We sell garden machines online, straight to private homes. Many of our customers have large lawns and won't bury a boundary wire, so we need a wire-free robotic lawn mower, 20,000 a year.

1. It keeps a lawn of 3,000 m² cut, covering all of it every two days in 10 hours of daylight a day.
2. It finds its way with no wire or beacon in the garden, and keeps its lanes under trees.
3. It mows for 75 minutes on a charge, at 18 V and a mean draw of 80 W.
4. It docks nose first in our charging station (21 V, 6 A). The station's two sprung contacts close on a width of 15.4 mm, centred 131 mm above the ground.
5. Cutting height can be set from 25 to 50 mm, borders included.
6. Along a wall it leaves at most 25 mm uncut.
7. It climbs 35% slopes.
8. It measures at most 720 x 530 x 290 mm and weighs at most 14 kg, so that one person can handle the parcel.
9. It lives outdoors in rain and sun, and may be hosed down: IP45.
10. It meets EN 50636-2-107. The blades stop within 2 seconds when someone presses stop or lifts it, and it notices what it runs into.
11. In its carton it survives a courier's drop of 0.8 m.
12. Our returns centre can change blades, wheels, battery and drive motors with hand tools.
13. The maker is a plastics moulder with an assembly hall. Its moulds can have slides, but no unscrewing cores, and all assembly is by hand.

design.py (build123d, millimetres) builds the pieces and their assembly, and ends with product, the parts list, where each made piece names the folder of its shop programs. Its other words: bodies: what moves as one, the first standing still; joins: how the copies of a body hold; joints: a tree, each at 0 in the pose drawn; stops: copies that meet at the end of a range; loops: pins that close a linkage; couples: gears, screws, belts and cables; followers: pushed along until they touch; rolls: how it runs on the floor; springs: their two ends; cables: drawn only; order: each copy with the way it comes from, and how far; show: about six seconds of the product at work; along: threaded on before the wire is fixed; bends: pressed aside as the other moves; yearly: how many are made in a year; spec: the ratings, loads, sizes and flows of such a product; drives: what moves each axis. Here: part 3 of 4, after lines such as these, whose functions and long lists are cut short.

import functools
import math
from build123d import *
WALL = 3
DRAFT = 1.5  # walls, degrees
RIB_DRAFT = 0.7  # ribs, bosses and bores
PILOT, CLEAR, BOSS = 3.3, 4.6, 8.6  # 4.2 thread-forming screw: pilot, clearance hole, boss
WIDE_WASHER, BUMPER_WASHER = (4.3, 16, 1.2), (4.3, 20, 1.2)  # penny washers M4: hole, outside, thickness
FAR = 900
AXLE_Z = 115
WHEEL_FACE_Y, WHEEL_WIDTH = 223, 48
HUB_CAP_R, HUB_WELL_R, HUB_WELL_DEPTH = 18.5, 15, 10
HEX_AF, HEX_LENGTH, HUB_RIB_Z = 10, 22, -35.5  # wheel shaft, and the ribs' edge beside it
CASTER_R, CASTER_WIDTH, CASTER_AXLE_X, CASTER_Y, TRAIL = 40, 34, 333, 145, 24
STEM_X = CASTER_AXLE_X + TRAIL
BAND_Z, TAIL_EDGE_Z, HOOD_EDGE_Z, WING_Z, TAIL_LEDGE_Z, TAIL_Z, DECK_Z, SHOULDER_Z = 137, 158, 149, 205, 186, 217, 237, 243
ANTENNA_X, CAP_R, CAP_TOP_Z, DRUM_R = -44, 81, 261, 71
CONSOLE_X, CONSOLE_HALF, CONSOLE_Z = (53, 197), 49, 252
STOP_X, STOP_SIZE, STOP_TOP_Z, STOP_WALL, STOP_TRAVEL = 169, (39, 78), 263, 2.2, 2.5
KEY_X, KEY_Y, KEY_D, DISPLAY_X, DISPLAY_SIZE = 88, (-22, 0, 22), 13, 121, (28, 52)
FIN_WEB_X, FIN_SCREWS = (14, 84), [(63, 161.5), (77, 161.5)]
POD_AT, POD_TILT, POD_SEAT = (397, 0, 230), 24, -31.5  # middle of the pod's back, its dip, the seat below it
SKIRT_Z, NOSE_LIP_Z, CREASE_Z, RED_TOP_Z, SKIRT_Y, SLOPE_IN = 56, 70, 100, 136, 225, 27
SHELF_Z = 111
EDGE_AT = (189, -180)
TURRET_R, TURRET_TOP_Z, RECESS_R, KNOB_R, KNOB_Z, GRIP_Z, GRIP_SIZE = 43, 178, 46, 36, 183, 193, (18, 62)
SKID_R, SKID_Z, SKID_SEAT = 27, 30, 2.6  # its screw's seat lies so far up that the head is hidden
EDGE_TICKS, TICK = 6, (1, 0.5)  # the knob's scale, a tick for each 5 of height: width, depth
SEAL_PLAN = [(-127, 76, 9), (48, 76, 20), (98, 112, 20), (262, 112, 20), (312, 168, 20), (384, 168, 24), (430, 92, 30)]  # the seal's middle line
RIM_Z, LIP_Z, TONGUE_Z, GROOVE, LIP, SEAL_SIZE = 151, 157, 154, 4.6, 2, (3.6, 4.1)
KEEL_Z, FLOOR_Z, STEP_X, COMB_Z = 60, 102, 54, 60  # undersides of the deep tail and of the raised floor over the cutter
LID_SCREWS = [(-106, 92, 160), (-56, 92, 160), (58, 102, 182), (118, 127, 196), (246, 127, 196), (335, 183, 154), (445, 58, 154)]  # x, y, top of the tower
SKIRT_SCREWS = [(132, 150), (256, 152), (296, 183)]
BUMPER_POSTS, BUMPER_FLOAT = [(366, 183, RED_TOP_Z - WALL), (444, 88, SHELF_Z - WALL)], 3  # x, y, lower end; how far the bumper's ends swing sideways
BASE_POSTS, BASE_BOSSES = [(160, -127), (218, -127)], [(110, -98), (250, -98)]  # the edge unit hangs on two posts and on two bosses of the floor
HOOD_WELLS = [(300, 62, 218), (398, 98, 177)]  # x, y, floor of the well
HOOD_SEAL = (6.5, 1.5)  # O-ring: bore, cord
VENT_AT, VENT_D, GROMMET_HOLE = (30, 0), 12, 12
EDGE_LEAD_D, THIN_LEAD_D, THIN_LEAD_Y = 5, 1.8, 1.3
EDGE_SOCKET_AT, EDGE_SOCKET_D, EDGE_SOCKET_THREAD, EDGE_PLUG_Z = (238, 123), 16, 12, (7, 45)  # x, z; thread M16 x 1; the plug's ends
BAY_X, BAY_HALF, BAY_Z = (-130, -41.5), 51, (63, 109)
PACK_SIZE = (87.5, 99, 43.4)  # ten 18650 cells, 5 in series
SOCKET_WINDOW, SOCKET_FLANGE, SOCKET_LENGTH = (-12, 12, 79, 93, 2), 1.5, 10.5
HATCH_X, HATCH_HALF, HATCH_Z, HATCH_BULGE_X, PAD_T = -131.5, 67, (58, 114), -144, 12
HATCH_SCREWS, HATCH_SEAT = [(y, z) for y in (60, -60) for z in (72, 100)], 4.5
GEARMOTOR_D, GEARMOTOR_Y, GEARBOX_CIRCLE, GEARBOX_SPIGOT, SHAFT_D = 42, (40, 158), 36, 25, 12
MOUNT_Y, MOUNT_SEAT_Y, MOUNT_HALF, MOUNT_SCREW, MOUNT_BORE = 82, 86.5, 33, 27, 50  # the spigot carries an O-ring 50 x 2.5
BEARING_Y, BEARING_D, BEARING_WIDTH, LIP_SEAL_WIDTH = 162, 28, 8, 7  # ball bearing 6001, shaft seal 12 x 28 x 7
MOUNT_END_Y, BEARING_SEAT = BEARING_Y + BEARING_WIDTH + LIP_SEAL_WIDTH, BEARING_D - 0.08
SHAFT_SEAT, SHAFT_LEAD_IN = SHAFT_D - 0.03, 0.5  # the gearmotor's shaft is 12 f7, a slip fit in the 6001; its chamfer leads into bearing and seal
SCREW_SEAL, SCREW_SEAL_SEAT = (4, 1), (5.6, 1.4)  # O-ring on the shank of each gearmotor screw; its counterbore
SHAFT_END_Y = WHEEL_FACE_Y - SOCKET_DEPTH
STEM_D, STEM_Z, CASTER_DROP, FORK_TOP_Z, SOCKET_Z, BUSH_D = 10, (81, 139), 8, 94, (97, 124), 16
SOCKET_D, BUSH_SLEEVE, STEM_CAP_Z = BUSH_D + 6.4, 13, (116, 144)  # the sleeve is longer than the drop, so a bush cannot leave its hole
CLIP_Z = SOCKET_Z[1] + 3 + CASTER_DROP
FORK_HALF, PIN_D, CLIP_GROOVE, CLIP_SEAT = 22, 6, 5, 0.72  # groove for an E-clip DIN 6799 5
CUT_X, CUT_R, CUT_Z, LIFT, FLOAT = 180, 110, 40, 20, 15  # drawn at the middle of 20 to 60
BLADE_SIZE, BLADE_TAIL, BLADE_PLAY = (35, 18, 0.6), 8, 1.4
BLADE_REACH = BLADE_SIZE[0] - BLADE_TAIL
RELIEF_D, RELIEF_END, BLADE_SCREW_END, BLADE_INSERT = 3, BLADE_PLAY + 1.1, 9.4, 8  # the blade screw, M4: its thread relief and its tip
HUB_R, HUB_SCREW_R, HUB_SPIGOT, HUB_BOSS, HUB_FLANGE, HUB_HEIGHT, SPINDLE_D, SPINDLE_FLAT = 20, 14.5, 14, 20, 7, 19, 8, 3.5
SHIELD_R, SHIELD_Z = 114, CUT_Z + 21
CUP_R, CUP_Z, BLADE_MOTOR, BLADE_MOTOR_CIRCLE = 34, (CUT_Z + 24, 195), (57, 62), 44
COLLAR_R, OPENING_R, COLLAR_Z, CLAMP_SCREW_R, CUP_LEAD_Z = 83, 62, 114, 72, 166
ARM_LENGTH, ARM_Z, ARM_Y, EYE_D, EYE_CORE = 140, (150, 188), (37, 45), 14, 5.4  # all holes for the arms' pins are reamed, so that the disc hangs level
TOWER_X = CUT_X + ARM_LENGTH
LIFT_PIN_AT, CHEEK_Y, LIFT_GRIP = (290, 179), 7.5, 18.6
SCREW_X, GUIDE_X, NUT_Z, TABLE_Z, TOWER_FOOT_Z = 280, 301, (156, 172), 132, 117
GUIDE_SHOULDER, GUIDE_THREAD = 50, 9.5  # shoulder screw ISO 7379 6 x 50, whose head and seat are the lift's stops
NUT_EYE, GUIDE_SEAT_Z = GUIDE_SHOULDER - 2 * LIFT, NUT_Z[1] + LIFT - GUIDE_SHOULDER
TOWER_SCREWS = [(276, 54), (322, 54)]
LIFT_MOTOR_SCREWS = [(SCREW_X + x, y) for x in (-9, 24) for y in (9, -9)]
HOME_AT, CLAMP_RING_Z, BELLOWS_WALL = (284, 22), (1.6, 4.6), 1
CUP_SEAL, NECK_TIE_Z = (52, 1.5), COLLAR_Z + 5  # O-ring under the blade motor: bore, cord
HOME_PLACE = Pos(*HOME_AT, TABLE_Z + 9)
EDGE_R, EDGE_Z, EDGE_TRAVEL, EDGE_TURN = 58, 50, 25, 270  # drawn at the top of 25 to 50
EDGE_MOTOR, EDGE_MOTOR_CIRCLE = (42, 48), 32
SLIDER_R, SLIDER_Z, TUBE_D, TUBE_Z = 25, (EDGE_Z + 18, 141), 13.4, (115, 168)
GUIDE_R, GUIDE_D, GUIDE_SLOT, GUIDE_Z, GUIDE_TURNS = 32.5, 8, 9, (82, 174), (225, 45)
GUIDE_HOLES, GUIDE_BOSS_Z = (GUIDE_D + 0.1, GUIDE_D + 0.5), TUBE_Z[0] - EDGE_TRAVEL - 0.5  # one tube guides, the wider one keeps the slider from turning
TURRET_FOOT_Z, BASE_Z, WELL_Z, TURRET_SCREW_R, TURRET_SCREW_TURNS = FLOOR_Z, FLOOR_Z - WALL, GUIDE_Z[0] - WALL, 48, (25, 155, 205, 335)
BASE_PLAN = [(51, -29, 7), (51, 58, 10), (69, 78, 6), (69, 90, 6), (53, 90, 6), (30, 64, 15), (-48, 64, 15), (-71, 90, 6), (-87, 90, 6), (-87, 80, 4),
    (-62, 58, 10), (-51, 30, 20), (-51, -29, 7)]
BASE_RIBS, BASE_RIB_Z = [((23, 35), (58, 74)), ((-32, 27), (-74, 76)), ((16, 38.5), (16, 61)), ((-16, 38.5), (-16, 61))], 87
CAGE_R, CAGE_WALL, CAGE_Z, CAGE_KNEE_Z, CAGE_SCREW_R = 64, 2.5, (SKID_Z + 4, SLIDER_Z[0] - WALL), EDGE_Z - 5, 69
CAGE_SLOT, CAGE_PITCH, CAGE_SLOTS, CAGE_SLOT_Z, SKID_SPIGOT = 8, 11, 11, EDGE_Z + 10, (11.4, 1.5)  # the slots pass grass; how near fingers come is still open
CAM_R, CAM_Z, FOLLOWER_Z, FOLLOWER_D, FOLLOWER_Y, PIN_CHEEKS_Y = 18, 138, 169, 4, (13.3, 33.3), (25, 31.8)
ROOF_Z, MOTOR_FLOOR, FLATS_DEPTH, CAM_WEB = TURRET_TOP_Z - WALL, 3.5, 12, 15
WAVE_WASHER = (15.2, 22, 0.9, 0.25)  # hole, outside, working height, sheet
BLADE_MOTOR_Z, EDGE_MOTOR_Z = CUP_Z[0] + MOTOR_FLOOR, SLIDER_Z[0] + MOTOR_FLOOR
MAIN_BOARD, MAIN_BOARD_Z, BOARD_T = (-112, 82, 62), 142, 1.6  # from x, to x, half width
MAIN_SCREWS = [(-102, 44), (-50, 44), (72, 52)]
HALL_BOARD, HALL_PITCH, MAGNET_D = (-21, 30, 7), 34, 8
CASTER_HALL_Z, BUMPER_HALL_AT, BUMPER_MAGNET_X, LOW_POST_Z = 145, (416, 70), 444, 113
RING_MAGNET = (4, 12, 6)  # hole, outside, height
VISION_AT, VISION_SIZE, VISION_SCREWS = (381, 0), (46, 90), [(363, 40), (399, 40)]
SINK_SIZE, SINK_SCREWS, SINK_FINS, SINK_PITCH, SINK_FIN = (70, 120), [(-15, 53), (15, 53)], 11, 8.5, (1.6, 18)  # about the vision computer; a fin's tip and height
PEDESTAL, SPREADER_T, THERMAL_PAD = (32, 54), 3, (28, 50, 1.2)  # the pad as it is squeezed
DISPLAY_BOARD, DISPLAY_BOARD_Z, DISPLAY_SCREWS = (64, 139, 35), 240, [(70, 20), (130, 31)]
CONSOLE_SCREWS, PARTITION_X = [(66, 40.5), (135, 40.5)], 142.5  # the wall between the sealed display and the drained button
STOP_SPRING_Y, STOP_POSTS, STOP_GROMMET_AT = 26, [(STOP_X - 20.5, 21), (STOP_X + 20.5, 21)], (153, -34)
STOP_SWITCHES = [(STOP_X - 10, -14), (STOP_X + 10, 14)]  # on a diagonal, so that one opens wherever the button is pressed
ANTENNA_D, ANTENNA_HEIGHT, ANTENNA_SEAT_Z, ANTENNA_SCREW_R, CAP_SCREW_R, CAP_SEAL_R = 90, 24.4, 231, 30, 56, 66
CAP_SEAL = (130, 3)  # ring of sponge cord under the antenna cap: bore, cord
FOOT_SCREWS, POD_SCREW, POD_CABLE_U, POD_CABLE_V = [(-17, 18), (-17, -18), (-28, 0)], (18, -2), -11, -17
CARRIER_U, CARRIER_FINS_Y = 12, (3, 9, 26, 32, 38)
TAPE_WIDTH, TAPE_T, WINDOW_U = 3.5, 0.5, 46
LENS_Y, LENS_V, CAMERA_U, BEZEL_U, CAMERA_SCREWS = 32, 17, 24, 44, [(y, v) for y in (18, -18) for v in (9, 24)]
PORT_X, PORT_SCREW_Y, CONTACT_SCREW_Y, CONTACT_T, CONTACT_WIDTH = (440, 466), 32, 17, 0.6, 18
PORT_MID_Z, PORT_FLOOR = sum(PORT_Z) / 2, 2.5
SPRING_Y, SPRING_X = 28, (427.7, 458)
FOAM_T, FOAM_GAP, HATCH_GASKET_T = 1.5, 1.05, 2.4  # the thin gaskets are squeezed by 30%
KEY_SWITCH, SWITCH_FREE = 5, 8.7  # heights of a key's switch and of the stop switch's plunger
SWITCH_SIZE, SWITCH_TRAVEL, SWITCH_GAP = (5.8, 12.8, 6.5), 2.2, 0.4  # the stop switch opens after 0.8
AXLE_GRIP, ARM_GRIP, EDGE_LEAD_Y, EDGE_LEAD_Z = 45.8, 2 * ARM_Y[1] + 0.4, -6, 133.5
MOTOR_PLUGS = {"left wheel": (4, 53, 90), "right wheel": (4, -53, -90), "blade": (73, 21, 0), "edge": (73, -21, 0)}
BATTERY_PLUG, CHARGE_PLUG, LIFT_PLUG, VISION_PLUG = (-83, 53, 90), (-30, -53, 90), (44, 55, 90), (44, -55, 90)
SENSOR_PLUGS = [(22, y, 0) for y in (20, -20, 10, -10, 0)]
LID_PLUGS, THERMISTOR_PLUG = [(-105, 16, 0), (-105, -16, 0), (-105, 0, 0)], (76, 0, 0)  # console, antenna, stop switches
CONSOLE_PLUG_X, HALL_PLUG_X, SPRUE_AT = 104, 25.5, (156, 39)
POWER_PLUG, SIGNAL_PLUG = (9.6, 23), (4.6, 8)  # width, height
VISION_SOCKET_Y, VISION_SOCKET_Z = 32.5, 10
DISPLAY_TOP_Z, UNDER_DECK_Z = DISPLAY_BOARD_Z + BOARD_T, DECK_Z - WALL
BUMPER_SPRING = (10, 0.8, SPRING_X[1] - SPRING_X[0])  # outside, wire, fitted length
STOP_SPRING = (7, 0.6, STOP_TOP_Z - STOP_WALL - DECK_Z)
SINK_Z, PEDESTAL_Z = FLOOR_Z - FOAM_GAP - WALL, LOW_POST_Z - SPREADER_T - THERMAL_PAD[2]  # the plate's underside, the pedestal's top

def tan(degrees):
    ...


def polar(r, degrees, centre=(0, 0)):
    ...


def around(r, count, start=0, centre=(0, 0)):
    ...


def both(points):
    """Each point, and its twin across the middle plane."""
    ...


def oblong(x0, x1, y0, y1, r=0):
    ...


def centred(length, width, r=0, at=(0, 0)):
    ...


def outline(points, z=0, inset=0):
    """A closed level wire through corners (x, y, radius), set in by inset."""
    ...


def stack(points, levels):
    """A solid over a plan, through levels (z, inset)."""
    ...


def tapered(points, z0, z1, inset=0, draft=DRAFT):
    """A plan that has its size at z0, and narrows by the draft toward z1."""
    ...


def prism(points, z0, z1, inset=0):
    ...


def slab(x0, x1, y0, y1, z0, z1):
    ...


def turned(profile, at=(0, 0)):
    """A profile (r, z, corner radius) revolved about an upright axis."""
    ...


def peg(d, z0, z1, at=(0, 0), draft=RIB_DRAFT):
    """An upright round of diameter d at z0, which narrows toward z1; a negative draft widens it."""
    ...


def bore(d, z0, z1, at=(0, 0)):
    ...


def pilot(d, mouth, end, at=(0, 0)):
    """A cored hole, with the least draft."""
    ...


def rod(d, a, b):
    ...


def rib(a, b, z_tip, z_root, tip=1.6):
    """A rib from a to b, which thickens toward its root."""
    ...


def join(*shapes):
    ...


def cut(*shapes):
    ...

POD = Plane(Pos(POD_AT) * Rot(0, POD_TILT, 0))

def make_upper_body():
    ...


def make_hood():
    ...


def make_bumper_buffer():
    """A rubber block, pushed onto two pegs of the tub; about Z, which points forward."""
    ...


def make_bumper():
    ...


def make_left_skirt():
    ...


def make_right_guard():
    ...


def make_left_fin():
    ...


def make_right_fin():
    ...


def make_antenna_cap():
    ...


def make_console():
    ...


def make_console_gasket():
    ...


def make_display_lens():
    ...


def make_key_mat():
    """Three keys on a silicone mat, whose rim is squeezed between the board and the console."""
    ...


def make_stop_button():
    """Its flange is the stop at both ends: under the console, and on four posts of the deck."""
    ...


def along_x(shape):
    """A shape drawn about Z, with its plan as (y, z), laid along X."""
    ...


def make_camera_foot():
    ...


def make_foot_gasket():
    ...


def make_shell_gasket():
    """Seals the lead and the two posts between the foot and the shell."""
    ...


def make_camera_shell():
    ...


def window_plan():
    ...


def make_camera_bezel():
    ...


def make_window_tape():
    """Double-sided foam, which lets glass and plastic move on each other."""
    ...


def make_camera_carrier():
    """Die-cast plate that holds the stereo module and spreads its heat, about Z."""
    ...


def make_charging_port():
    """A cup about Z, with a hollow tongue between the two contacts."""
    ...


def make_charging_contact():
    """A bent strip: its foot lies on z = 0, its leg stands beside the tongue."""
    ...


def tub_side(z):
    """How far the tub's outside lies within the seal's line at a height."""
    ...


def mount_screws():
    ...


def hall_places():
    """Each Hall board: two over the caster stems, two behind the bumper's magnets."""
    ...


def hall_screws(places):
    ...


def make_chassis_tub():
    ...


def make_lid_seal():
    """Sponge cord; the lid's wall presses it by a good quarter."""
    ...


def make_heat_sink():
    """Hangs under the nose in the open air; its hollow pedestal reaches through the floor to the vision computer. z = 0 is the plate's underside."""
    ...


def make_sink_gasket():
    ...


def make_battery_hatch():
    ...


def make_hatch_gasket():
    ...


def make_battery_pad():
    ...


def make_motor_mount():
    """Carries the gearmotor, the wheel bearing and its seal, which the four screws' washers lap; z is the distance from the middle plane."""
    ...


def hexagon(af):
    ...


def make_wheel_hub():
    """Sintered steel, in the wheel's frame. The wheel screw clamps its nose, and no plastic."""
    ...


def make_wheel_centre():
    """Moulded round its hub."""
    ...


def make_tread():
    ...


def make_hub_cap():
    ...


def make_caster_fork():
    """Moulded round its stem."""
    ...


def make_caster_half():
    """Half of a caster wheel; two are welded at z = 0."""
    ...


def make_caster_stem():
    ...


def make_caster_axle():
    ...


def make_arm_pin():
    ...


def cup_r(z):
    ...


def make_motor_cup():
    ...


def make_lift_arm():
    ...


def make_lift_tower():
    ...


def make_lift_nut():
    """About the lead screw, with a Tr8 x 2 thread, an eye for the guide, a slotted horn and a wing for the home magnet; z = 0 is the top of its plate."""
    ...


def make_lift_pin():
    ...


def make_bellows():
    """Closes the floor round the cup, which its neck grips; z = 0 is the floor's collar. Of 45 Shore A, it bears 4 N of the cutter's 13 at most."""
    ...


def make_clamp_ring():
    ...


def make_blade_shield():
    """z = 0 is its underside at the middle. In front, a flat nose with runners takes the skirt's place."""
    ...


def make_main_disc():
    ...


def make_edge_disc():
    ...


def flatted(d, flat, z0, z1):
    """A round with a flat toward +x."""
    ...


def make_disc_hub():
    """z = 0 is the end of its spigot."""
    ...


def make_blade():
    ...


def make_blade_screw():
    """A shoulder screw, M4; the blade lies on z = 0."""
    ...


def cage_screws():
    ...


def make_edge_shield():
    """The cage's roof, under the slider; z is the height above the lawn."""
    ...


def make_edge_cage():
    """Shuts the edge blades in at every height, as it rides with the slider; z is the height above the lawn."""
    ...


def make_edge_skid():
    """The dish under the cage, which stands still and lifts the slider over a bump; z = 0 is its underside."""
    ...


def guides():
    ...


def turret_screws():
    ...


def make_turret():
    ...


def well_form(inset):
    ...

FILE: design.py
def make_turret_base():
    """Carries the turret and the rods' lower ends, and is screwed to the tub at four points along its +y side."""
    hung = [(x - EDGE_AT[0], y - EDGE_AT[1]) for x, y in (*BASE_POSTS, *BASE_BOSSES)]
    with BuildPart() as part:
        add(prism(BASE_PLAN, BASE_Z, FLOOR_Z))
        join(bore(2 * TURRET_R + 6, BASE_Z, FLOOR_Z), well_form(0), *[rib(a, b, BASE_RIB_Z, BASE_Z + 1, 2.2) for a, b in BASE_RIBS])
        cut(well_form(WALL))
        for a, at in zip(GUIDE_TURNS, guides()):
            join(peg(GUIDE_D + 4.6, WELL_Z + 1, GUIDE_BOSS_Z, at), rib(at, polar(TURRET_R - 2, a), GUIDE_BOSS_Z, WELL_Z + 1, 4))
            cut(bore(GUIDE_D - 0.1, GUIDE_Z[0], GUIDE_BOSS_Z + 1, at))
        cut(bore(2 * SLIDER_R + 2.2, WELL_Z - 1, WELL_Z + 4), *[bore(CLEAR, BASE_Z - 1, FLOOR_Z + 1, at) for at in (*hung, *turret_screws())])
    return part.part


def make_guide_rod():
    """Its lower end is knurled, and pressed into the turret's base."""
    r, length = GUIDE_D / 2 - 0.01, GUIDE_Z[1] - GUIDE_Z[0]
    with BuildPart() as part:
        with BuildSketch(Plane.XZ):
            Polygon((0, 0), (r - 0.5, 0), (r, 0.5), (r, length - 0.5), (r - 0.5, length), (0, length), align=None)
        revolve(axis=Axis.Z)
    return part.part


def knob_form(inset):
    low, half = TURRET_TOP_Z + 0.5 - inset, GRIP_SIZE[0] / 2
    cap = turned([(0, low), (KNOB_R - inset, low), (KNOB_R - inset - 0.3, KNOB_Z - 1.5 - inset * 0.6), (KNOB_R - inset - 2.5, KNOB_Z - inset),
        (0, KNOB_Z - inset)])
    return cap.fuse(stack(oblong(-half, half, -GRIP_SIZE[1] / 2, GRIP_SIZE[1] / 2, 4),
        [(low + 0.2, inset), (GRIP_Z - 1.2 - inset * 0.6, inset + 0.6), (GRIP_Z - inset, inset + 1.8)]))


def two_flats(d, af, top, bottom):
    """A round with two flats, which narrows downward."""
    return peg(d, top, bottom) & tapered(oblong(-af / 2, af / 2, -d, d), top, bottom, 0, RIB_DRAFT)


def make_knob():
    with BuildPart() as part:
        add(knob_form(0))
        cut(turned([(r, z) for r, z in ((24, KNOB_Z + 1), (24.6, KNOB_Z - 0.5), (26, KNOB_Z - 0.5), (26.6, KNOB_Z + 1))]) - slab(-10, 10, -FAR, FAR, 0, FAR))
        cut(knob_form(2.2), prism(oblong(-TICK[0] / 2, TICK[0] / 2, -GRIP_SIZE[1] / 2, 10 - GRIP_SIZE[1] / 2), GRIP_Z - TICK[1], GRIP_Z + 1))  # and the pointer
        join(peg(9.9, ROOF_Z - 0.1, GRIP_Z - 1, draft=-0.6), two_flats(9.8, 7.6, ROOF_Z, ROOF_Z - FLATS_DEPTH))  # journal and drive flats
        seat = TURRET_TOP_Z + WAVE_WASHER[2]
        join(turned([(8.4, seat), (10.2, seat), (10.35, GRIP_Z), (8.25, GRIP_Z)]) & knob_form(1))  # presses the wave washer
        cut(pilot(PILOT, ROOF_Z - FLATS_DEPTH - 1, GRIP_Z - 2.4))
    return part.part


def make_edge_cam():
    """A crown whose rim is a helix: the slider's pin rests on it. The tooth stops the pin at both ends."""
    high = FOLLOWER_Z - FOLLOWER_D / 2 - 0.08
    crown = turned([(CAM_R - 3.4, CAM_Z + 1), (CAM_R, CAM_Z + 1), (CAM_R - 0.4, ROOF_Z - 2), (CAM_R - 3, ROOF_Z - 2)])
    flanks = [FOLLOWER_D / 2 + 0.03 - (z - CAM_Z) * tan(RIB_DRAFT) for z in (FOLLOWER_Z, FOLLOWER_Z - EDGE_TRAVEL)]
    tooth = tapered(oblong(flanks[0], 30, -30, -flanks[1]), CAM_Z, 200, 0, RIB_DRAFT)
    steps = [Rot(0, 0, a) * (Plane.XZ * outline(oblong(11, 22, high + (a - EDGE_TURN) * EDGE_TRAVEL / EDGE_TURN, 190))) for a in range(-15, EDGE_TURN + 16, 15)]
    with BuildPart() as part:
        add(crown)
        cut(Solid.make_loft(steps) - tooth)
        join(peg(2 * CAM_R + 1, CAM_Z, CAM_Z + 2.5), peg(15.4, CAM_Z + 1, ROOF_Z - 0.1))
        cut(two_flats(9.9, 7.7, ROOF_Z, ROOF_Z - FLATS_DEPTH), bore(CLEAR, ROOF_Z - CAM_WEB - 1, ROOF_Z), peg(9.6, CAM_Z - 1, ROOF_Z - CAM_WEB))
    return part.part


def edge_slider_moulding():
    """Holds the edge motor, slides on two rods with long tubes, and hangs on the cam by its pin."""
    low, top = SLIDER_Z
    with BuildPart() as part:
        add(peg(2 * SLIDER_R, low, top - WALL, draft=-RIB_DRAFT))
        join(bore(2 * SLIDER_R + 6, top - WALL, top), prism([(-20, 15), polar(GUIDE_R, GUIDE_TURNS[1]), (11, 35, 6), (-11, 35, 6)], top - WALL, top))
        for a, at in zip(GUIDE_TURNS, guides()):
            join(*[peg(TUBE_D, top, z, at) for z in TUBE_Z], rib(polar(SLIDER_R - 1, a), at, TUBE_Z[0], top - 1, 5))
        join(*[rib((-6, y), (6, y), FOLLOWER_Z + 4.5, top - 1, 3) for y in PIN_CHEEKS_Y],
            rib((0, PIN_CHEEKS_Y[0]), (0, PIN_CHEEKS_Y[1]), FOLLOWER_Z - 6, top - 1))
        cut(peg(2 * (SLIDER_R - WALL), low + MOTOR_FLOOR, top + 1, draft=-RIB_DRAFT), bore(HUB_BOSS + 3, low - 1, low + 5))
        cut(*[bore(4.5, low - 1, low + 5, at) for at in around(EDGE_MOTOR_CIRCLE / 2, 6)])
        cut(*[pilot(d - 0.4, z, top, at) for d, at in zip(GUIDE_HOLES, guides()) for z in TUBE_Z])
        cut(slider_notch(), rod(FOLLOWER_D, (0, 20, FOLLOWER_Z), (0, 35, FOLLOWER_Z)))
    return part.part


def make_edge_slider():
    with BuildPart() as part:
        add(edge_slider_moulding())
        cut(*[bore(d, TUBE_Z[0] - 1, TUBE_Z[1] + 1, at) for d, at in zip(GUIDE_HOLES, guides())])
    return part.part


def slider_notch():
    """The way out for the motor's lead."""
    return tapered(oblong(18, 32, EDGE_LEAD_Y - 3.5, EDGE_LEAD_Y + 3.5), EDGE_LEAD_Z - 6, SLIDER_Z[1] + 1, 0, -4)


# ---- Boards, bare
def board(x0, x1, half, holes, d):
    with BuildPart() as part:
        with BuildSketch():
            with Locations(((x0 + x1) / 2, 0)):
                RectangleRounded(x1 - x0, 2 * half, 2)
            with Locations(*holes):
                Circle(d / 2, mode=Mode.SUBTRACT)
        extrude(amount=BOARD_T)
    return part.part


def make_main_board():
    return board(*MAIN_BOARD, both(MAIN_SCREWS), 4.3)


def make_hall_board():
    return board(*HALL_BOARD, [(-HALL_PITCH / 2, 0), (HALL_PITCH / 2, 0)], 3.2)


def make_display_board():
    return board(*DISPLAY_BOARD, both(DISPLAY_SCREWS), 3.2)


# ---- Springs
def coil(outer, wire, length):
    with BuildPart() as part:
        with BuildSketch():
            Circle(outer / 2)
            Circle(outer / 2 - wire, mode=Mode.SUBTRACT)
        extrude(amount=length)
    return part.part


def make_bumper_spring():
    return coil(*BUMPER_SPRING)


def make_stop_spring():
    return coil(*STOP_SPRING)


# ---- Bought: standard parts
def revolved(profile):
    with BuildPart() as part:
        with BuildSketch(Plane.XZ):
            Polygon(*profile, align=None)
        revolve(axis=Axis.Z)
    return part.part


def washer(inner, outer, t):
    return revolved([(inner / 2, 0), (outer / 2, 0), (outer / 2, t), (inner / 2, t)])

def screw(d, length, head, socket, point=0.12):
    """head: its outline (r, z) from the bearing face up; socket: the plan of its drive."""
    with BuildPart() as part:
        add(revolved([(0, -length), (d * (0.1 if point > 0.5 else 0.39), -length), (d / 2, d * point - length), (d / 2, 0), *head, (0, head[-1][1])]))
        cut(prism(socket, head[-1][1] * 0.45, head[-1][1] + 1))
    return part.part


def cross(size):
    a, b = size / 2, size / 9
    return [(p[0] * c - p[1] * s, p[0] * s + p[1] * c) for c, s in ((1, 0), (0, 1), (-1, 0), (0, -1)) for p in ((a, -b), (a, b), (b, b))]


def tapping_screw(d, length):
    return screw(d, length, [(0.95 * d, 0), (0.95 * d, 0.48 * d), (0.62 * d, 0.83 * d)], cross(d), 0.8)


def button_screw(d, length):
    r = {4: 3.8, 6: 5.25}[d]
    return screw(d, length, [(r, 0), (r, 0.08 * d), (0.9 * r, 0.22 * d), (0.41 * r + 0.3, 0.55 * d)], hexagon(0.63 * d))


def cap_screw(d, length):
    r = 0.75 * d + 0.5
    return screw(d, length, [(r, 0), (r, 0.9 * d), (0.9 * r, d)], hexagon(0.78 * d))


def make_nut():
    with BuildPart() as part:
        with BuildSketch():
            RegularPolygon(5.5 / 2, 6, major_radius=False)
            Circle(1.5, mode=Mode.SUBTRACT)
        extrude(amount=2.4)
    return part.part


def make_wave_washer():
    inner, outer, height, t = WAVE_WASHER
    edges = [Edge.make_spline([(*polar(d / 2, a), (height - t) / 2 * (1 + math.cos(math.radians(3 * a)))) for a in range(0, 360, 10)], periodic=True)
        for d in (inner, outer)]
    with BuildPart() as part:
        extrude(Face.make_surface_from_curves(*edges), t, dir=(0, 0, 1))
    return part.part


def e_clip(groove, outer, t):
    """Open toward +x."""
    with BuildPart() as part:
        add(washer(groove, outer, t))
        cut(prism([(0, -0.42 * groove), (outer, -0.6 * groove), (outer, 0.6 * groove), (0, 0.42 * groove)], -1, 2))
    return part.part


def o_ring(inner, cord):
    with BuildPart() as part:
        Torus((inner + cord) / 2, cord / 2)
    return part.part


def make_follower_pin():
    """A slotted spring pin ISO 8752, as it lies in its hole; the slot faces +y."""
    r, length = FOLLOWER_D / 2, FOLLOWER_Y[1] - FOLLOWER_Y[0]
    with BuildPart() as part:
        add(revolved([(r - 0.8, 0), (r - 0.4, 0), (r, 0.75), (r, length - 0.75), (r - 0.4, length), (r - 0.8, length)]))
        cut(slab(-0.24, 0.24, 0, r + 1, -1, length + 1))
    return part.part


def heat_insert(d, length):
    return revolved([(d / 2, -length), (d / 2 + 0.5, -length), (d / 2 + 0.5, 0), (d / 2, 0)])


def make_magnet():
    return revolved([(0, 0), (MAGNET_D / 2, 0), (MAGNET_D / 2, 3), (0, 3)])


def make_caster_bush():
    """Its flange stands on z = 0, its sleeve points to -z."""
    return revolved([(5.02, 3), (11, 3), (11, 0), (BUSH_D / 2, 0), (BUSH_D / 2, 0.5 - BUSH_SLEEVE), (BUSH_D / 2 - 0.5, -BUSH_SLEEVE), (5.02, -BUSH_SLEEVE)])


def make_stem_cap():
    """Stretched over the socket, it shuts the stem off from the dry room."""
    (low, top), r = STEM_CAP_Z, SOCKET_D / 2 - 0.3
    return revolved([(r, low), (r + 1.3, low), (r + 1.5, top - 1), (r + 0.5, top), (0, top), (0, top - 1.3), (r + 0.2, top - 1.3), (r + 0.2, SOCKET_Z[1]),
        (r, SOCKET_Z[1] - 1)])


def make_lip_seal():
    r, width = BEARING_D / 2, LIP_SEAL_WIDTH
    return revolved([(r, 0), (r, width), (7.5, width), (SHAFT_SEAT / 2, width - 1.5), (SHAFT_SEAT / 2, width - 2.5), (8, 1.5), (9, 1.5), (9, width - 2),
        (r - 1.5, width - 2), (r - 1.5, 0)])


def grommet(d, *places):
    """Pushed in from above, into a wall of 3 whose middle is z = 0; its bores are drawn as the leads stretch them."""
    r = GROMMET_HOLE / 2
    with BuildPart() as part:
        add(revolved([(0, -4.5), (r - 0.8, -4.5), (r + 0.7, -1.5), (r, -1.5), (r, 1.5), (r + 2, 1.5), (r + 2, 3.6), (0, 3.6)]))
        cut(*[bore(d, -5, 4, at) for at in places])
    return part.part


def make_neck_tie():
    """A cable tie 4.8 x 300, drawn tight round the bellows' neck; its head points to -x."""
    r = cup_r(COLLAR_Z + 4) + BELLOWS_WALL
    with BuildPart() as part:
        add(bore(2 * r + 2.6, -2.4, 2.4))
        join(slab(-r - 5.6, 0, -4, 4, -3.95, 3.95) - bore(2 * r + 1, -5, 5))
        cut(bore(2 * r, -5, 5))
    return part.part


def make_vent():
    r = VENT_D / 2
    return revolved([(0, -5), (7.5, -5), (8.5, -4), (8.5, 0), (r, 0), (r, WALL), (r + 0.5, WALL), (r - 0.7, 6), (3, 6), (3, -2), (0, -2)])


def make_guide_screw():
    top, tip = GUIDE_SHOULDER, -GUIDE_THREAD
    with BuildPart() as part:
        add(revolved([(0, tip), (2, tip), (2.5, tip + 0.6), (2.5, 0), (2.99, 0), (2.99, top), (5, top), (5, top + 4.5), (0, top + 4.5)]))
        cut(prism(hexagon(3), top + 2, top + 5))
    return part.part


def make_ring_terminal():
    """Its barrel points to -x."""
    with BuildPart() as part:
        add(washer(3.2, 7, 0.8))
        join(slab(-6, -3, -1.6, 1.6, 0, 0.8), rod(3.6, (-5, 0, 1.8), (-10, 0, 1.8)))
    return part.part


def plug(length, width, height):
    """A keyed plug in its socket, which stands on z = 0; the row of contacts runs along Y."""
    with BuildPart() as part:
        with BuildSketch():
            Rectangle(width, length)
        extrude(amount=0.58 * height)
        with BuildSketch():
            Rectangle(width - 0.8, length - 1.2)
        extrude(amount=height)
        join(slab(width / 2 - 0.5, width / 2 + 0.15 * width, -0.16 * length, 0.16 * length, 0.4 * height, 0.85 * height))  # latch
    return part.part


# ---- Bought: motors
def make_gearmotor():
    """Brushless motor with Hall sensors and a three-stage planetary gearbox; z is the distance from the middle plane."""
    (back, face), r = GEARMOTOR_Y, GEARMOTOR_D / 2
    with BuildPart() as part:
        add(revolved([(0, back), (r - 3, back), (r - 0.5, back + 2), (r - 0.5, back + 60), (r - 1.5, back + 60), (r - 1.5, back + 63), (r, back + 63),
            (r, face), (GEARBOX_SPIGOT / 2, face), (GEARBOX_SPIGOT / 2, face + 2), (0, face + 2)]))
        cut(bore(SHAFT_SEAT + 0.04, face - 24, face + 3), *[bore(4, face - 10, face + 1, at) for at in around(GEARBOX_CIRCLE / 2, 4, 45)])
    return part.part


def make_gearmotor_shaft():
    with BuildPart() as part:
        add(bore(SHAFT_SEAT, GEARMOTOR_Y[1] - 24, SHAFT_END_Y - HEX_LENGTH - 0.5))
        chamfer(part.edges().group_by(Axis.Z)[-1], SHAFT_LEAD_IN)
        join(prism(hexagon(HEX_AF), SHAFT_END_Y - HEX_LENGTH - 1, SHAFT_END_Y))
        cut(bore(6, SHAFT_END_Y - 15, SHAFT_END_Y + 1))
    return part.part


def spindle_motor(d, length, holes, screw_d):
    """A sealed brushless motor with two 608 bearings; z = 0 is its face."""
    r = d / 2
    with BuildPart() as part:
        add(revolved([(0, 0), (r, 0), (r, 8), (r - 0.6, 8), (r - 0.6, length - 9), (r, length - 9), (r, length - 4), (r - 2, length - 2), (12, length - 2),
            (11, length), (0, length)]))
        cut(bore(10.04, -1, length - 12), *[bore(screw_d, -1, 9, at) for at in holes])
    return part.part


def spindle_shaft(length, face):
    """z = 0 is the end of the hub's spigot, face the motor's face above it."""
    with BuildPart() as part:
        add(flatted(SPINDLE_D - 0.02, SPINDLE_FLAT - 0.02, 0.5, HUB_HEIGHT))
        join(bore(10, HUB_HEIGHT, face + length - 12))
        cut(bore(4, 0, 12))
    return part.part


def make_blade_motor():
    return spindle_motor(*BLADE_MOTOR, around(BLADE_MOTOR_CIRCLE / 2, 6), 4)


def make_blade_motor_shaft():
    return spindle_shaft(BLADE_MOTOR[1], BLADE_MOTOR_Z - CUT_Z - BLADE_PLAY)


def make_edge_motor():
    return spindle_motor(*EDGE_MOTOR, around(EDGE_MOTOR_CIRCLE / 2, 6), 4)


def make_edge_motor_shaft():
    return spindle_shaft(EDGE_MOTOR[1], EDGE_MOTOR_Z - EDGE_Z - BLADE_PLAY)


def make_lift_motor():
    """Worm gearmotor 46 x 32 with an encoder, about its output; z = 0 is the top of its four bosses."""
    with BuildPart() as part:
        add(prism(oblong(-15, 31, -16, 16, 3), -24, -2.5))
        join(rod(24.4, (30, 0, -13), (62, 0, -13)), rod(21, (61, 0, -13), (72, 0, -13)), *[bore(6.5, -3, 0, (x - SCREW_X, y)) for x, y in LIFT_MOTOR_SCREWS])
        cut(bore(8.04, -20, 1), *[bore(3, -7, 1, (x - SCREW_X, y)) for x, y in LIFT_MOTOR_SCREWS])
    return part.part


def make_lift_screw():
    return revolved([(0, -20), (4, -20), (4, 63), (3.2, 64), (0, 64)])


def make_battery():
    length, width, height = PACK_SIZE
    with BuildPart() as part:
        add(along_x(prism(oblong(-width / 2, width / 2, 0, height, 5), -length, 0)))
        join(along_x(prism(oblong(-10, 10, 17, 27, 2), -1, 9)))  # its plug
        cut(slab(-length - 1, 11 - length, -25, 25, height - 11, height - 2), slab(2.5 - length, 11 - length, -25, 25, height - 18, height - 2))  # a lip for the fingers
    return part.part


def make_battery_socket():
    """Snaps into the end of the bay, so that the pack plugs itself in; x = 0 is the wall's face."""
    window, mid = oblong(*SOCKET_WINDOW), sum(BAY_Z) / 2
    with BuildPart() as part:
        add(along_x(prism(window, -SOCKET_FLANGE, 0, -2)))
        join(along_x(prism(window, -1, SOCKET_LENGTH, 0.25)),
            *[prism([(3.6, s * 11), (3.6, s * 12.5), (7, s * 11.7), (7, s * 11)], mid - 3, mid + 3) for s in (1, -1)])
        cut(along_x(prism(oblong(-10.2, 10.2, mid - 5.25, mid + 5.15, 2), -2, 8)))
    return part.part


def make_vision_computer():
    length, width = VISION_SIZE
    with BuildPart() as part:
        add(prism(oblong(-length / 2, length / 2, -width / 2, width / 2, 2), 0, BOARD_T))
        join(slab(-20, 20, -24, 24, 1, 7), prism(centred(*PEDESTAL, 2), -SPREADER_T, 1))  # radios' screen, heat spreader
        join(*[slab(-8, 8, s * VISION_SOCKET_Y - 3.5, s * VISION_SOCKET_Y + 3.5, 1, VISION_SOCKET_Z) for s in (1, -1)])  # sockets
        cut(*[bore(3.2, -1, 3, (x - VISION_AT[0], y)) for x, y in both(VISION_SCREWS)])
    return part.part


def make_thermal_pad():
    with BuildPart() as part:
        with BuildSketch():
            Rectangle(*THERMAL_PAD[:2])
        extrude(amount=THERMAL_PAD[2])
    return part.part


def make_edge_socket():
    """Its flange, with the seal, lies on z = 0 inside the wall; its pigtail leaves toward +y."""
    r, end = EDGE_SOCKET_D / 2, EDGE_SOCKET_THREAD
    with BuildPart() as part:
        add(revolved([(0, -12), (7.5, -12), (7.5, -3), (r + 3, -3), (r + 3, 0), (r, 0), (r, end), (5.5, end), (5.5, 3), (0, 3)]))
        join(rod(7, (0, 0, -7.5), (0, 12, -7.5)))
    return part.part


def make_edge_socket_nut():
    with BuildPart() as part:
        with BuildSketch():
            RegularPolygon(19 / 2, 6, major_radius=False)
            Circle(EDGE_SOCKET_D / 2, mode=Mode.SUBTRACT)
        extrude(amount=3)
    return part.part


def make_edge_plug():
    """In the socket's frame, with its coupling ring screwed home."""
    r, (front, back), end = EDGE_SOCKET_D / 2, EDGE_PLUG_Z, EDGE_SOCKET_THREAD
    return revolved([(0, 3.5), (5.4, 3.5), (5.4, end), (r, end), (r, front), (r + 2, front), (r + 2, front + 12), (r, front + 12), (r, back - 11),
        (4.5, back - 8), (4, back), (0, back)])


def make_stereo_camera():
    """Two global-shutter sensors with M12 lenses on one board, about Z."""
    with BuildPart() as part:
        add(prism(oblong(-43, 43, 5, 28.5, 2), 0, BOARD_T))
        for y in (LENS_Y, -LENS_Y):
            join(slab(y - 8, y + 8, LENS_V - 8, LENS_V + 8, 1, 7),
                turned([(0, 6), (6, 6), (6, 15), (7.5, 15), (7.5, 21), (5, 21), (4.5, 20.2), (0, 21)], (y, LENS_V)))
        join(slab(-6, 6, 5, 11, 1, 6))  # socket
        cut(*[bore(3.2, -1, 3, at) for at in CAMERA_SCREWS])
    return part.part


def make_camera_window():
    with BuildPart() as part:
        add(prism(window_plan(), 0, 2))
    return part.part


def make_antenna():
    r = ANTENNA_D / 2
    with BuildPart() as part:
        add(turned([(0, 0), (r, 0), (r, 9), (r - 5, ANTENNA_HEIGHT, 8), (0, ANTENNA_HEIGHT)]))
        join(bore(12, -12, 1))  # socket
        cut(*[bore(3, -1, 7, at) for at in around(ANTENNA_SCREW_R, 3)])
    return part.part


def make_display():
    with BuildPart() as part:
        add(slab(-15, 15, -27, 27, 3.4, 4.6))
        join(slab(-12, 13, -25, 25, 4, 7), slab(-4, -1.5, 16, 26, 0, 4), slab(-4, -1.5, -26, -16, 0, 4))
    return part.part


def make_stop_switch():
    """About its plunger; the lead leaves toward -y."""
    with BuildPart() as part:
        with BuildSketch():
            Rectangle(*SWITCH_SIZE[:2])
        extrude(amount=SWITCH_SIZE[2])
        cut(bore(1.7, 3, 7))
    return part.part


def make_stop_switch_plunger():
    return revolved([(0, 3.1 + SWITCH_TRAVEL), (0.8, 3.1 + SWITCH_TRAVEL), (0.8, SWITCH_FREE - 0.2), (0.6, SWITCH_FREE), (0, SWITCH_FREE)])


# ---- Where each copy stands
UP, DOWN, FORE, AFT, LEFT, RIGHT = (0, 0, 1), (0, 0, -1), (1, 0, 0), (-1, 0, 0), (0, 1, 0), (0, -1, 0)
SIDES = (1, -1)  # left, right


def up(x, y, z):
    """A screw whose head is on top."""
    return Pos(x, y, z)


def down(x, y, z):
    """A screw whose head is underneath."""
    return Pos(x, y, z) * Rot(180, 0, 0)


def on_board(x, y, turn):
    return Pos(x, y, MAIN_BOARD_Z + BOARD_T) * Rot(0, 0, turn)


AXLES = [Pos(0, 0, AXLE_Z) * Rot(-90 * s, 0, 0) for s in SIDES]
WHEELS = [axle * Pos(0, 0, WHEEL_FACE_Y) * Rot(0, 0, 90 + 90 * s) for axle, s in zip(AXLES, SIDES)]
STEMS = [Pos(STEM_X, s * CASTER_Y, 0) for s in SIDES]
CASTERS = [Pos(CASTER_AXLE_X, s * CASTER_Y, CASTER_R) * Rot(90, 0, 0) for s in SIDES]
CUTTER, EDGE, MAST = Pos(CUT_X, 0, 0), Pos(*EDGE_AT, 0), Pos(ANTENNA_X, 0, 0)
MAIN_DISC, EDGE_DISC = CUTTER * Pos(0, 0, CUT_Z + BLADE_PLAY), EDGE * Pos(0, 0, EDGE_Z + BLADE_PLAY)
BLADES = [place * Rot(0, 0, 120 * k) * Pos(r - BLADE_REACH, 0, -BLADE_PLAY) for place, r in ((MAIN_DISC, CUT_R), (EDGE_DISC, EDGE_R)) for k in range(3)]
ARM_PINS = [Pos(x, ARM_GRIP / 2, z) * Rot(-90, 0, 0) for x in (TOWER_X, CUT_X) for z in ARM_Z]
LIFT_PIN = Pos(LIFT_PIN_AT[0], -LIFT_GRIP / 2, LIFT_PIN_AT[1]) * Rot(90, 0, 0)
CAMERA = Location(POD)
FACING = Location(Plane.YZ)
PORT = Pos(PORT_X[0], 0, PORT_MID_Z) * FACING
CONTACTS = [PORT * Rot(0, 0, turn) * Pos(CONTACT_SCREW_Y, 0, 0) for turn in (0, 180)]
HATCH = Location(Plane((HATCH_X, 0, 0), x_dir=RIGHT, z_dir=AFT))
HALLS = [*hall_places(), HOME_PLACE]
EDGE_SOCKET = Pos(EDGE_SOCKET_AT[0], tub_side(EDGE_SOCKET_AT[1]) + WALL - SEAL_PLAN[2][1], EDGE_SOCKET_AT[1]) * Rot(90 + DRAFT, 0, 0)
SINK = Pos(*VISION_AT, SINK_Z)
RING_MAGNETS = [*[Pos(BUMPER_MAGNET_X, s * BUMPER_HALL_AT[1], SHELF_Z) for s in SIDES], Pos(*HOME_AT, NUT_Z[1])]

if __name__ == "__main__":
    big, small, long_small = tapping_screw(4.2, 13), tapping_screw(2.9, 9.5), tapping_screw(2.9, 13)
    m3, m4_short, m4_button, m4_disc = cap_screw(3, 8), cap_screw(4, 10), button_screw(4, 12), button_screw(4, 10)
    wide_washer, magnet, clip, insert = washer(*WIDE_WASHER), make_magnet(), e_clip(CLIP_GROOVE, 11, 0.7), heat_insert(4, BLADE_INSERT)
    hall, sensor_plug, bush, hub = make_hall_board(), plug(8, *SIGNAL_PLUG), make_caster_bush(), make_disc_hub()
    mount, gearmotor, shaft, centre, tread, hub_cap = make_motor_mount(), make_gearmotor(), make_gearmotor_shaft(), make_wheel_centre(), make_tread(), make_hub_cap()
    fork, stem, half, axle, arm, pin = make_caster_fork(), make_caster_stem(), make_caster_half(), make_caster_axle(), make_lift_arm(), make_arm_pin()
    blade, blade_screw, contact, switch, plunger = make_blade(), make_blade_screw(), make_charging_contact(), make_stop_switch(), make_stop_switch_plunger()
    twin_grommet, wheel_hub, screw_seal = grommet(THIN_LEAD_D, *both([(0, THIN_LEAD_Y)])), make_wheel_hub(), o_ring(*SCREW_SEAL)
    assembly = Compound(children=[
        Pos() * make_chassis_tub(),  # Chassis tub-1
        Pos(0, 0, RIM_Z) * make_lid_seal(),  # Lid seal-1
        Pos() * make_upper_body(),  # Upper body-1
        *[down(x, y, z - WALL) * big for x, y, z in both(LID_SCREWS)],  # Lid screw
        Pos(*VENT_AT, KEEL_Z) * make_vent(),  # Pressure vent-1
        EDGE_SOCKET * make_edge_socket(),  # Edge socket-1
        EDGE_SOCKET * Pos(0, 0, WALL) * make_edge_socket_nut(),  # Edge socket nut-1
        EDGE_SOCKET * make_edge_plug(),  # Edge plug-1
        Pos(SEAL_PLAN[-1][0] - tub_side(PORT_MID_Z) - WALL / 2, 0, PORT_MID_Z) * Rot(0, 90 + DRAFT, 0) * twin_grommet,  # Charge grommet-1
        *[Pos(x, y, z + 0.38 * HOOD_SEAL[1]) * o_ring(*HOOD_SEAL) for x, y, z in both(HOOD_WELLS)],  # Hood seal
        Pos() * make_hood(),  # Hood-1
        *[down(x, y, z - WALL) * big for x, y, z in both(HOOD_WELLS)],  # Hood screw
        Pos() * make_left_fin(),  # Left fin-1
        Pos() * make_right_fin(),  # Right fin-1
        *[down(x, y, WING_Z - WALL) * big for x, y in both(FIN_SCREWS)],  # Fin screw
        Pos() * make_left_skirt(),  # Left skirt-1
        Pos() * make_right_guard(),  # Right guard-1
        *[down(x, y, RED_TOP_Z - WALL) * big for x, y in both(SKIRT_SCREWS)],  # Skirt screw
        Pos() * make_bumper(),  # Bumper-1
        *[down(x, y, z) * washer(*BUMPER_WASHER) for x, y, z in both(BUMPER_POSTS)],  # Bumper washer
        *[down(x, y, z - BUMPER_WASHER[2]) * big for x, y, z in both(BUMPER_POSTS)],  # Bumper screw
        *[Pos(SPRING_X[0], s * SPRING_Y, SHELF_Z - WALL / 2) * FACING * make_bumper_spring() for s in SIDES],  # Bumper spring
        Pos(SPRING_X[0], 0, SHELF_Z - WALL / 2) * FACING * make_bumper_buffer(),  # Bumper buffer-1
        *[place * washer(*RING_MAGNET) for place in RING_MAGNETS[:2]],  # Bumper magnet
        *[place * Pos(0, 0, RING_MAGNET[2]) * washer(3.2, 7, 0.5) for place in RING_MAGNETS],  # Magnet washer
        *[place * up(0, 0, RING_MAGNET[2] + 0.5) * long_small for place in RING_MAGNETS],  # Magnet screw
        # antenna
        MAST * Pos(0, 0, ANTENNA_SEAT_Z) * make_antenna(),  # RTK antenna-1
        *[MAST * down(*at, ANTENNA_SEAT_Z - WALL) * m3 for at in around(ANTENNA_SCREW_R, 3)],  # Antenna screw
        MAST * Pos(0, 0, DECK_Z + 0.95) * o_ring(*CAP_SEAL),  # Cap seal-1
        MAST * Pos(0, 0, DECK_Z) * make_antenna_cap(),  # Antenna cap-1
        *[MAST * down(*at, UNDER_DECK_Z) * big for at in around(CAP_SCREW_R, 4, 45)],  # Cap screw
        # console
        Pos() * make_console(),  # Console-1
        Pos(0, 0, DECK_Z) * make_console_gasket(),  # Console gasket-1
        *[down(x, y, UNDER_DECK_Z) * big for x, y in both(CONSOLE_SCREWS)],  # Console screw
        Pos(DISPLAY_X, 0, CONSOLE_Z - 1) * make_display_lens(),  # Display lens-1
        Pos(KEY_X, 0, DISPLAY_TOP_Z) * make_key_mat(),  # Key mat-1
        Pos(0, 0, DISPLAY_BOARD_Z) * make_display_board(),  # Display board-1
        *[down(x, y, DISPLAY_BOARD_Z) * small for x, y in both(DISPLAY_SCREWS)],  # Display board screw
        Pos(DISPLAY_X, 0, DISPLAY_TOP_Z) * make_display(),  # Display-1
        down(CONSOLE_PLUG_X, 0, DISPLAY_BOARD_Z) * plug(16, *SIGNAL_PLUG),  # Console plug-1
        Pos() * make_stop_button(),  # Stop button-1
        Pos(*STOP_GROMMET_AT, DECK_Z - WALL / 2) * twin_grommet,  # Stop grommet-1
        *[Pos(STOP_X, s * STOP_SPRING_Y, DECK_Z) * make_stop_spring() for s in SIDES],  # Stop spring
        *[Pos(*at, DECK_Z) * switch for at in STOP_SWITCHES],  # Stop switch
        *[Pos(*at, DECK_Z) * plunger for at in STOP_SWITCHES],  # Stop switch plunger
        # camera
        CAMERA * Pos(0, 0, POD_SEAT) * make_foot_gasket(),  # Foot gasket-1
        CAMERA * make_camera_foot(),  # Camera foot-1
        *[CAMERA * down(u, y, POD_SEAT - WALL) * big for u, y in FOOT_SCREWS],  # Foot screw
        CAMERA * Pos(FOAM_GAP - FOAM_T, 0, 0) * FACING * make_shell_gasket(),  # Shell gasket-1
        CAMERA * make_camera_shell(),  # Camera shell-1
        CAMERA * Pos(CARRIER_U, 0, 0) * FACING * make_camera_carrier(),  # Camera carrier-1
        *[CAMERA * Pos(CARRIER_U + WALL, s * POD_SCREW[0], POD_SCREW[1]) * FACING * big for s in SIDES],  # Carrier screw
        CAMERA * Pos(CAMERA_U, 0, 0) * FACING * make_stereo_camera(),  # Stereo camera-1
        *[CAMERA * Pos(CAMERA_U + BOARD_T, y, v) * FACING * small for y, v in CAMERA_SCREWS],  # Camera screw
        CAMERA * make_camera_bezel(),  # Camera bezel-1
        CAMERA * Pos(WINDOW_U, 0, 0) * FACING * make_window_tape(),  # Window tape-1
        CAMERA * Pos(WINDOW_U + TAPE_T, 0, 0) * FACING * make_camera_window(),  # Camera window-1
        # charging port and battery
        PORT * make_charging_port(),  # Charging port-1
        *[PORT * up(s * PORT_SCREW_Y, 0, PORT_FLOOR) * big for s in SIDES],  # Port screw
        *[place * Pos(0, 0, PORT_FLOOR) * contact for place in CONTACTS],  # Charging contact
        *[place * up(0, 0, PORT_FLOOR + CONTACT_T) * m3 for place in CONTACTS],  # Contact screw
        *[place * down(0, 0, 0) * make_ring_terminal() for place in CONTACTS],  # Ring terminal
        *[place * down(0, 0, -0.8) * washer(3.2, 7, 0.5) for place in CONTACTS],  # Contact spring washer
        *[place * down(0, 0, -1.3) * make_nut() for place in CONTACTS],  # Contact nut
        Pos(BAY_X[1], 0, 0) * make_battery_socket(),  # Battery socket-1
        Pos(BAY_X[1] - SOCKET_FLANGE, 0, BAY_Z[0] + 0.95) * make_battery(),  # Battery-1
        HATCH * make_battery_hatch(),  # Battery hatch-1
        HATCH * Pos(0, 0, -HATCH_GASKET_T) * make_hatch_gasket(),  # Hatch gasket-1
        HATCH * Pos(0, sum(BAY_Z) / 2, HATCH_X - HATCH_BULGE_X - WALL - PAD_T) * make_battery_pad(),  # Battery pad-1
        *[HATCH * up(*at, HATCH_SEAT) * big for at in HATCH_SCREWS],  # Hatch screw
        # boards
        Pos(0, 0, MAIN_BOARD_Z) * make_main_board(),  # Main board-1
        *[up(x, y, MAIN_BOARD_Z + BOARD_T) * big for x, y in both(MAIN_SCREWS)],  # Main board screw
        *[on_board(*at) * plug(18, *POWER_PLUG) for at in MOTOR_PLUGS.values()],  # Motor plug
        on_board(*BATTERY_PLUG) * plug(13.8, *POWER_PLUG),  # Battery plug-1
        on_board(*CHARGE_PLUG) * plug(9.6, *POWER_PLUG),  # Charge plug-1
        *[on_board(*at) * plug(14, *SIGNAL_PLUG) for at in (LIFT_PLUG, VISION_PLUG, LID_PLUGS[1])],  # Signal plug
        on_board(*LID_PLUGS[0]) * plug(16, *SIGNAL_PLUG),  # Console plug-2
        on_board(*LID_PLUGS[2]) * plug(10, *SIGNAL_PLUG),  # Stop plug-1
        *[on_board(*at) * sensor_plug for at in (*SENSOR_PLUGS, THERMISTOR_PLUG)],  # Sensor plug
        *[place * hall for place in HALLS],  # Hall board
        *[place * Pos(HALL_PLUG_X, 0, BOARD_T) * sensor_plug for place in HALLS],  # Hall plug
        *[up(x, y, z + BOARD_T) * small for x, y, z in hall_screws(HALLS)],  # Hall screw
        Pos(*VISION_AT, LOW_POST_Z) * make_vision_computer(),  # Vision computer-1
        *[up(x, y, LOW_POST_Z + BOARD_T) * small for x, y in both(VISION_SCREWS)],  # Vision screw
        SINK * make_heat_sink(),  # Heat sink-1
        SINK * Pos(0, 0, WALL) * make_sink_gasket(),  # Sink gasket-1
        *[SINK * down(*at, 0) * big for at in both(SINK_SCREWS)],  # Sink screw
        Pos(*VISION_AT, PEDESTAL_Z) * make_thermal_pad(),  # Thermal pad-1
        *[place * mount for place in AXLES],  # Motor mount
        *[place * Pos(0, 0, MOUNT_Y - 1) * o_ring(MOUNT_BORE, 2.5) for place in AXLES],  # Mount seal
        *[place * up(*at, MOUNT_SEAT_Y) * big for place in AXLES for at in mount_screws()],  # Mount screw
        *[place * gearmotor for place in AXLES],  # Wheel gearmotor
        *[place * shaft for place in AXLES],  # Wheel gearmotor shaft
        *[place * up(*at, MOUNT_END_Y - SCREW_SEAL_SEAT[1] / 2) * screw_seal for place in AXLES for at in around(GEARBOX_CIRCLE / 2, 4, 45)],  # Screw seal
        *[place * up(*at, MOUNT_END_Y) * washer(4.3, 9, 0.8) for place in AXLES for at in around(GEARBOX_CIRCLE / 2, 4, 45)],  # Gearmotor washer
        *[place * up(*at, MOUNT_END_Y + 0.8) * cap_screw(4, 25) for place in AXLES for at in around(GEARBOX_CIRCLE / 2, 4, 45)],  # Gearmotor screw, thread lock
        *[place * Pos(0, 0, BEARING_Y) * washer(17.2, BEARING_D, BEARING_WIDTH) for place in AXLES],  # Wheel bearing outer ring
        *[place * Pos(0, 0, BEARING_Y) * washer(SHAFT_D, 17.1, BEARING_WIDTH) for place in AXLES],  # Wheel bearing inner ring
        *[place * Pos(0, 0, BEARING_Y + BEARING_WIDTH) * make_lip_seal() for place in AXLES],  # Shaft seal
        *[place * wheel_hub for place in WHEELS],  # Wheel hub
        *[place * centre for place in WHEELS],  # Wheel centre
        *[place * tread for place in WHEELS],  # Tread
        *[place * Pos(0, 0, -HUB_WELL_DEPTH) * washer(6.4, 18, 1.6) for place in WHEELS],  # Wheel washer
        *[place * up(0, 0, 1.6 - HUB_WELL_DEPTH) * button_screw(6, 20) for place in WHEELS],  # Wheel screw, thread lock
        *[place * hub_cap for place in WHEELS],  # Hub cap
        # casters
        *[place * Pos(0, 0, SOCKET_Z[1]) * bush for place in STEMS],  # Upper caster bush
        *[place * down(0, 0, SOCKET_Z[0]) * bush for place in STEMS],  # Lower caster bush
        *[place * fork for place in STEMS],  # Caster fork
        *[place * Pos(0, 0, STEM_Z[0]) * stem for place in STEMS],  # Caster stem
        *[place * Pos(0, 0, CLIP_Z) * Rot(0, 0, 90 * s) * e_clip(8, 16, 1) for place, s in zip(STEMS, SIDES)],  # Stem clip
        *[place * Pos(0, 0, STEM_Z[1]) * magnet for place in STEMS],  # Caster magnet
        *[place * make_stem_cap() for place in STEMS],  # Stem cap
        *[place * Rot(turn, 0, 0) * half for place in CASTERS for turn in (0, 180)],  # Caster wheel half
        *[place * Pos(0, 0, AXLE_GRIP / 2) * axle for place in CASTERS],  # Caster axle

        *[place * Pos(0, 0, -AXLE_GRIP / 2 - CLIP_SEAT) * clip for place in CASTERS],  # Axle clip
        # lift
        Pos() * make_lift_tower(),  # Lift tower-1
        *[up(x, y, TOWER_FOOT_Z + WALL) * big for x, y in both(TOWER_SCREWS)],  # Tower screw
        Pos(SCREW_X, 0, TABLE_Z) * make_lift_motor(),  # Lift motor-1
        Pos(SCREW_X, 0, TABLE_Z) * make_lift_screw(),  # Lift lead screw-1
        *[up(x, y, TABLE_Z + WALL) * m3 for x, y in LIFT_MOTOR_SCREWS],  # Lift motor screw, thread lock
        Pos(GUIDE_X, 0, GUIDE_SEAT_Z) * heat_insert(5, 8),  # Guide insert-1
        Pos(GUIDE_X, 0, GUIDE_SEAT_Z) * make_guide_screw(),  # Nut guide, thread lock-1
        Pos(SCREW_X, 0, NUT_Z[1]) * make_lift_nut(),  # Lift nut-1
        RING_MAGNETS[2] * washer(*RING_MAGNET),  # Home magnet-1
        LIFT_PIN * make_lift_pin(),  # Lift pin-1
        LIFT_PIN * Pos(0, 0, -LIFT_GRIP - CLIP_SEAT) * Rot(0, 0, -90) * clip,  # Lift pin clip-1
        *[Pos(TOWER_X, 0, z) * arm for z in ARM_Z],  # Lift arm
        *[place * pin for place in ARM_PINS],  # Arm pin
        *[place * Pos(0, 0, -ARM_GRIP - CLIP_SEAT) * Rot(0, 0, 90) * clip for place in ARM_PINS],  # Arm clip
        CUTTER * Pos(0, 0, COLLAR_Z) * make_bellows(),  # Bellows-1
        CUTTER * Pos(0, 0, NECK_TIE_Z) * make_neck_tie(),  # Neck tie-1
        CUTTER * Pos(0, 0, COLLAR_Z) * make_clamp_ring(),  # Clamp ring-1
        *[CUTTER * up(*at, COLLAR_Z + CLAMP_RING_Z[1]) * long_small for at in around(CLAMP_SCREW_R, 6)],  # Clamp ring screw
        # main cutter
        CUTTER * make_motor_cup(),  # Motor cup-1
        CUTTER * Pos(0, 0, BLADE_MOTOR_Z - 0.38 * CUP_SEAL[1]) * o_ring(*CUP_SEAL),  # Motor seal-1
        CUTTER * Pos(0, 0, BLADE_MOTOR_Z) * make_blade_motor(),  # Blade motor-1
        MAIN_DISC * make_blade_motor_shaft(),  # Blade motor shaft-1
        *[CUTTER * down(*at, CUP_Z[0]) * m4_short for at in around(BLADE_MOTOR_CIRCLE / 2, 3, 60)],  # Blade motor screw, thread lock
        CUTTER * Pos(0, 0, SHIELD_Z) * make_blade_shield(),  # Blade shield-1
        *[CUTTER * down(*at, SHIELD_Z) * m4_button for at in around(BLADE_MOTOR_CIRCLE / 2, 3)],  # Shield screw, thread lock
        MAIN_DISC * make_main_disc(),  # Main disc-1
        EDGE_DISC * make_edge_disc(),  # Edge disc-1
        *[place * hub for place in (MAIN_DISC, EDGE_DISC)],  # Disc hub
        *[place * down(*at, 0) * m4_disc for place in (MAIN_DISC, EDGE_DISC) for at in around(HUB_SCREW_R, 3, 60)],  # Disc screw, thread lock
        *[place * down(0, 0, BLADE_PLAY) * insert for place in BLADES],  # Blade insert
        *[place * blade for place in BLADES],  # Blade
        *[place * blade_screw for place in BLADES],  # Blade screw, thread lock
        *[place * down(0, 0, 0) * wide_washer for place in (MAIN_DISC, EDGE_DISC)],  # Spindle washer
        *[place * down(0, 0, -WIDE_WASHER[2]) * m4_button for place in (MAIN_DISC, EDGE_DISC)],  # Spindle screw, thread lock
        # edge cutter
        EDGE * make_turret(),  # Turret-1
        EDGE * make_turret_base(),  # Turret base-1
        *[EDGE * down(*at, BASE_Z) * big for at in turret_screws()],  # Turret screw
        *[down(x, y, BASE_Z) * big for x, y in (*BASE_POSTS, *BASE_BOSSES)],  # Base screw
        *[EDGE * Pos(*at, GUIDE_Z[0]) * make_guide_rod() for at in guides()],  # Guide rod
        EDGE * make_knob(),  # Knob-1
        EDGE * Pos(0, 0, TURRET_TOP_Z) * make_wave_washer(),  # Knob wave washer-1
        EDGE * Rot(0, 0, 180) * make_edge_cam(),  # Edge cam-1
        EDGE * down(0, 0, ROOF_Z - CAM_WEB) * big,  # Knob screw-1
        EDGE * make_edge_slider(),  # Edge slider-1
        EDGE * Pos(0, FOLLOWER_Y[1], FOLLOWER_Z) * Rot(90, 0, 0) * make_follower_pin(),  # Follower pin-1
        EDGE * Pos(0, 0, EDGE_MOTOR_Z) * make_edge_motor(),  # Edge motor-1
        EDGE_DISC * make_edge_motor_shaft(),  # Edge motor shaft-1
        *[EDGE * down(*at, SLIDER_Z[0]) * m4_short for at in around(EDGE_MOTOR_CIRCLE / 2, 3, 60)],  # Edge motor screw, thread lock
        EDGE * make_edge_shield(),  # Edge shield-1
        *[EDGE * down(*at, CAGE_Z[1]) * m4_button for at in around(EDGE_MOTOR_CIRCLE / 2, 3)],  # Edge shield screw, thread lock
        *[EDGE * down(*at, CAGE_Z[1]) * insert for at in cage_screws()],  # Cage insert
        EDGE * make_edge_cage(),  # Edge cage-1
        *[EDGE * down(*at, CAGE_Z[1] - WALL) * m4_disc for at in cage_screws()],  # Cage screw, thread lock
        EDGE * down(0, 0, CAGE_Z[0] + SKID_SPIGOT[1]) * insert,  # Skid insert-1
        EDGE * Pos(0, 0, SKID_Z) * make_edge_skid(),  # Edge skid-1
        EDGE * down(0, 0, SKID_Z + SKID_SEAT) * m4_disc,  # Skid screw, thread lock-1
    ])
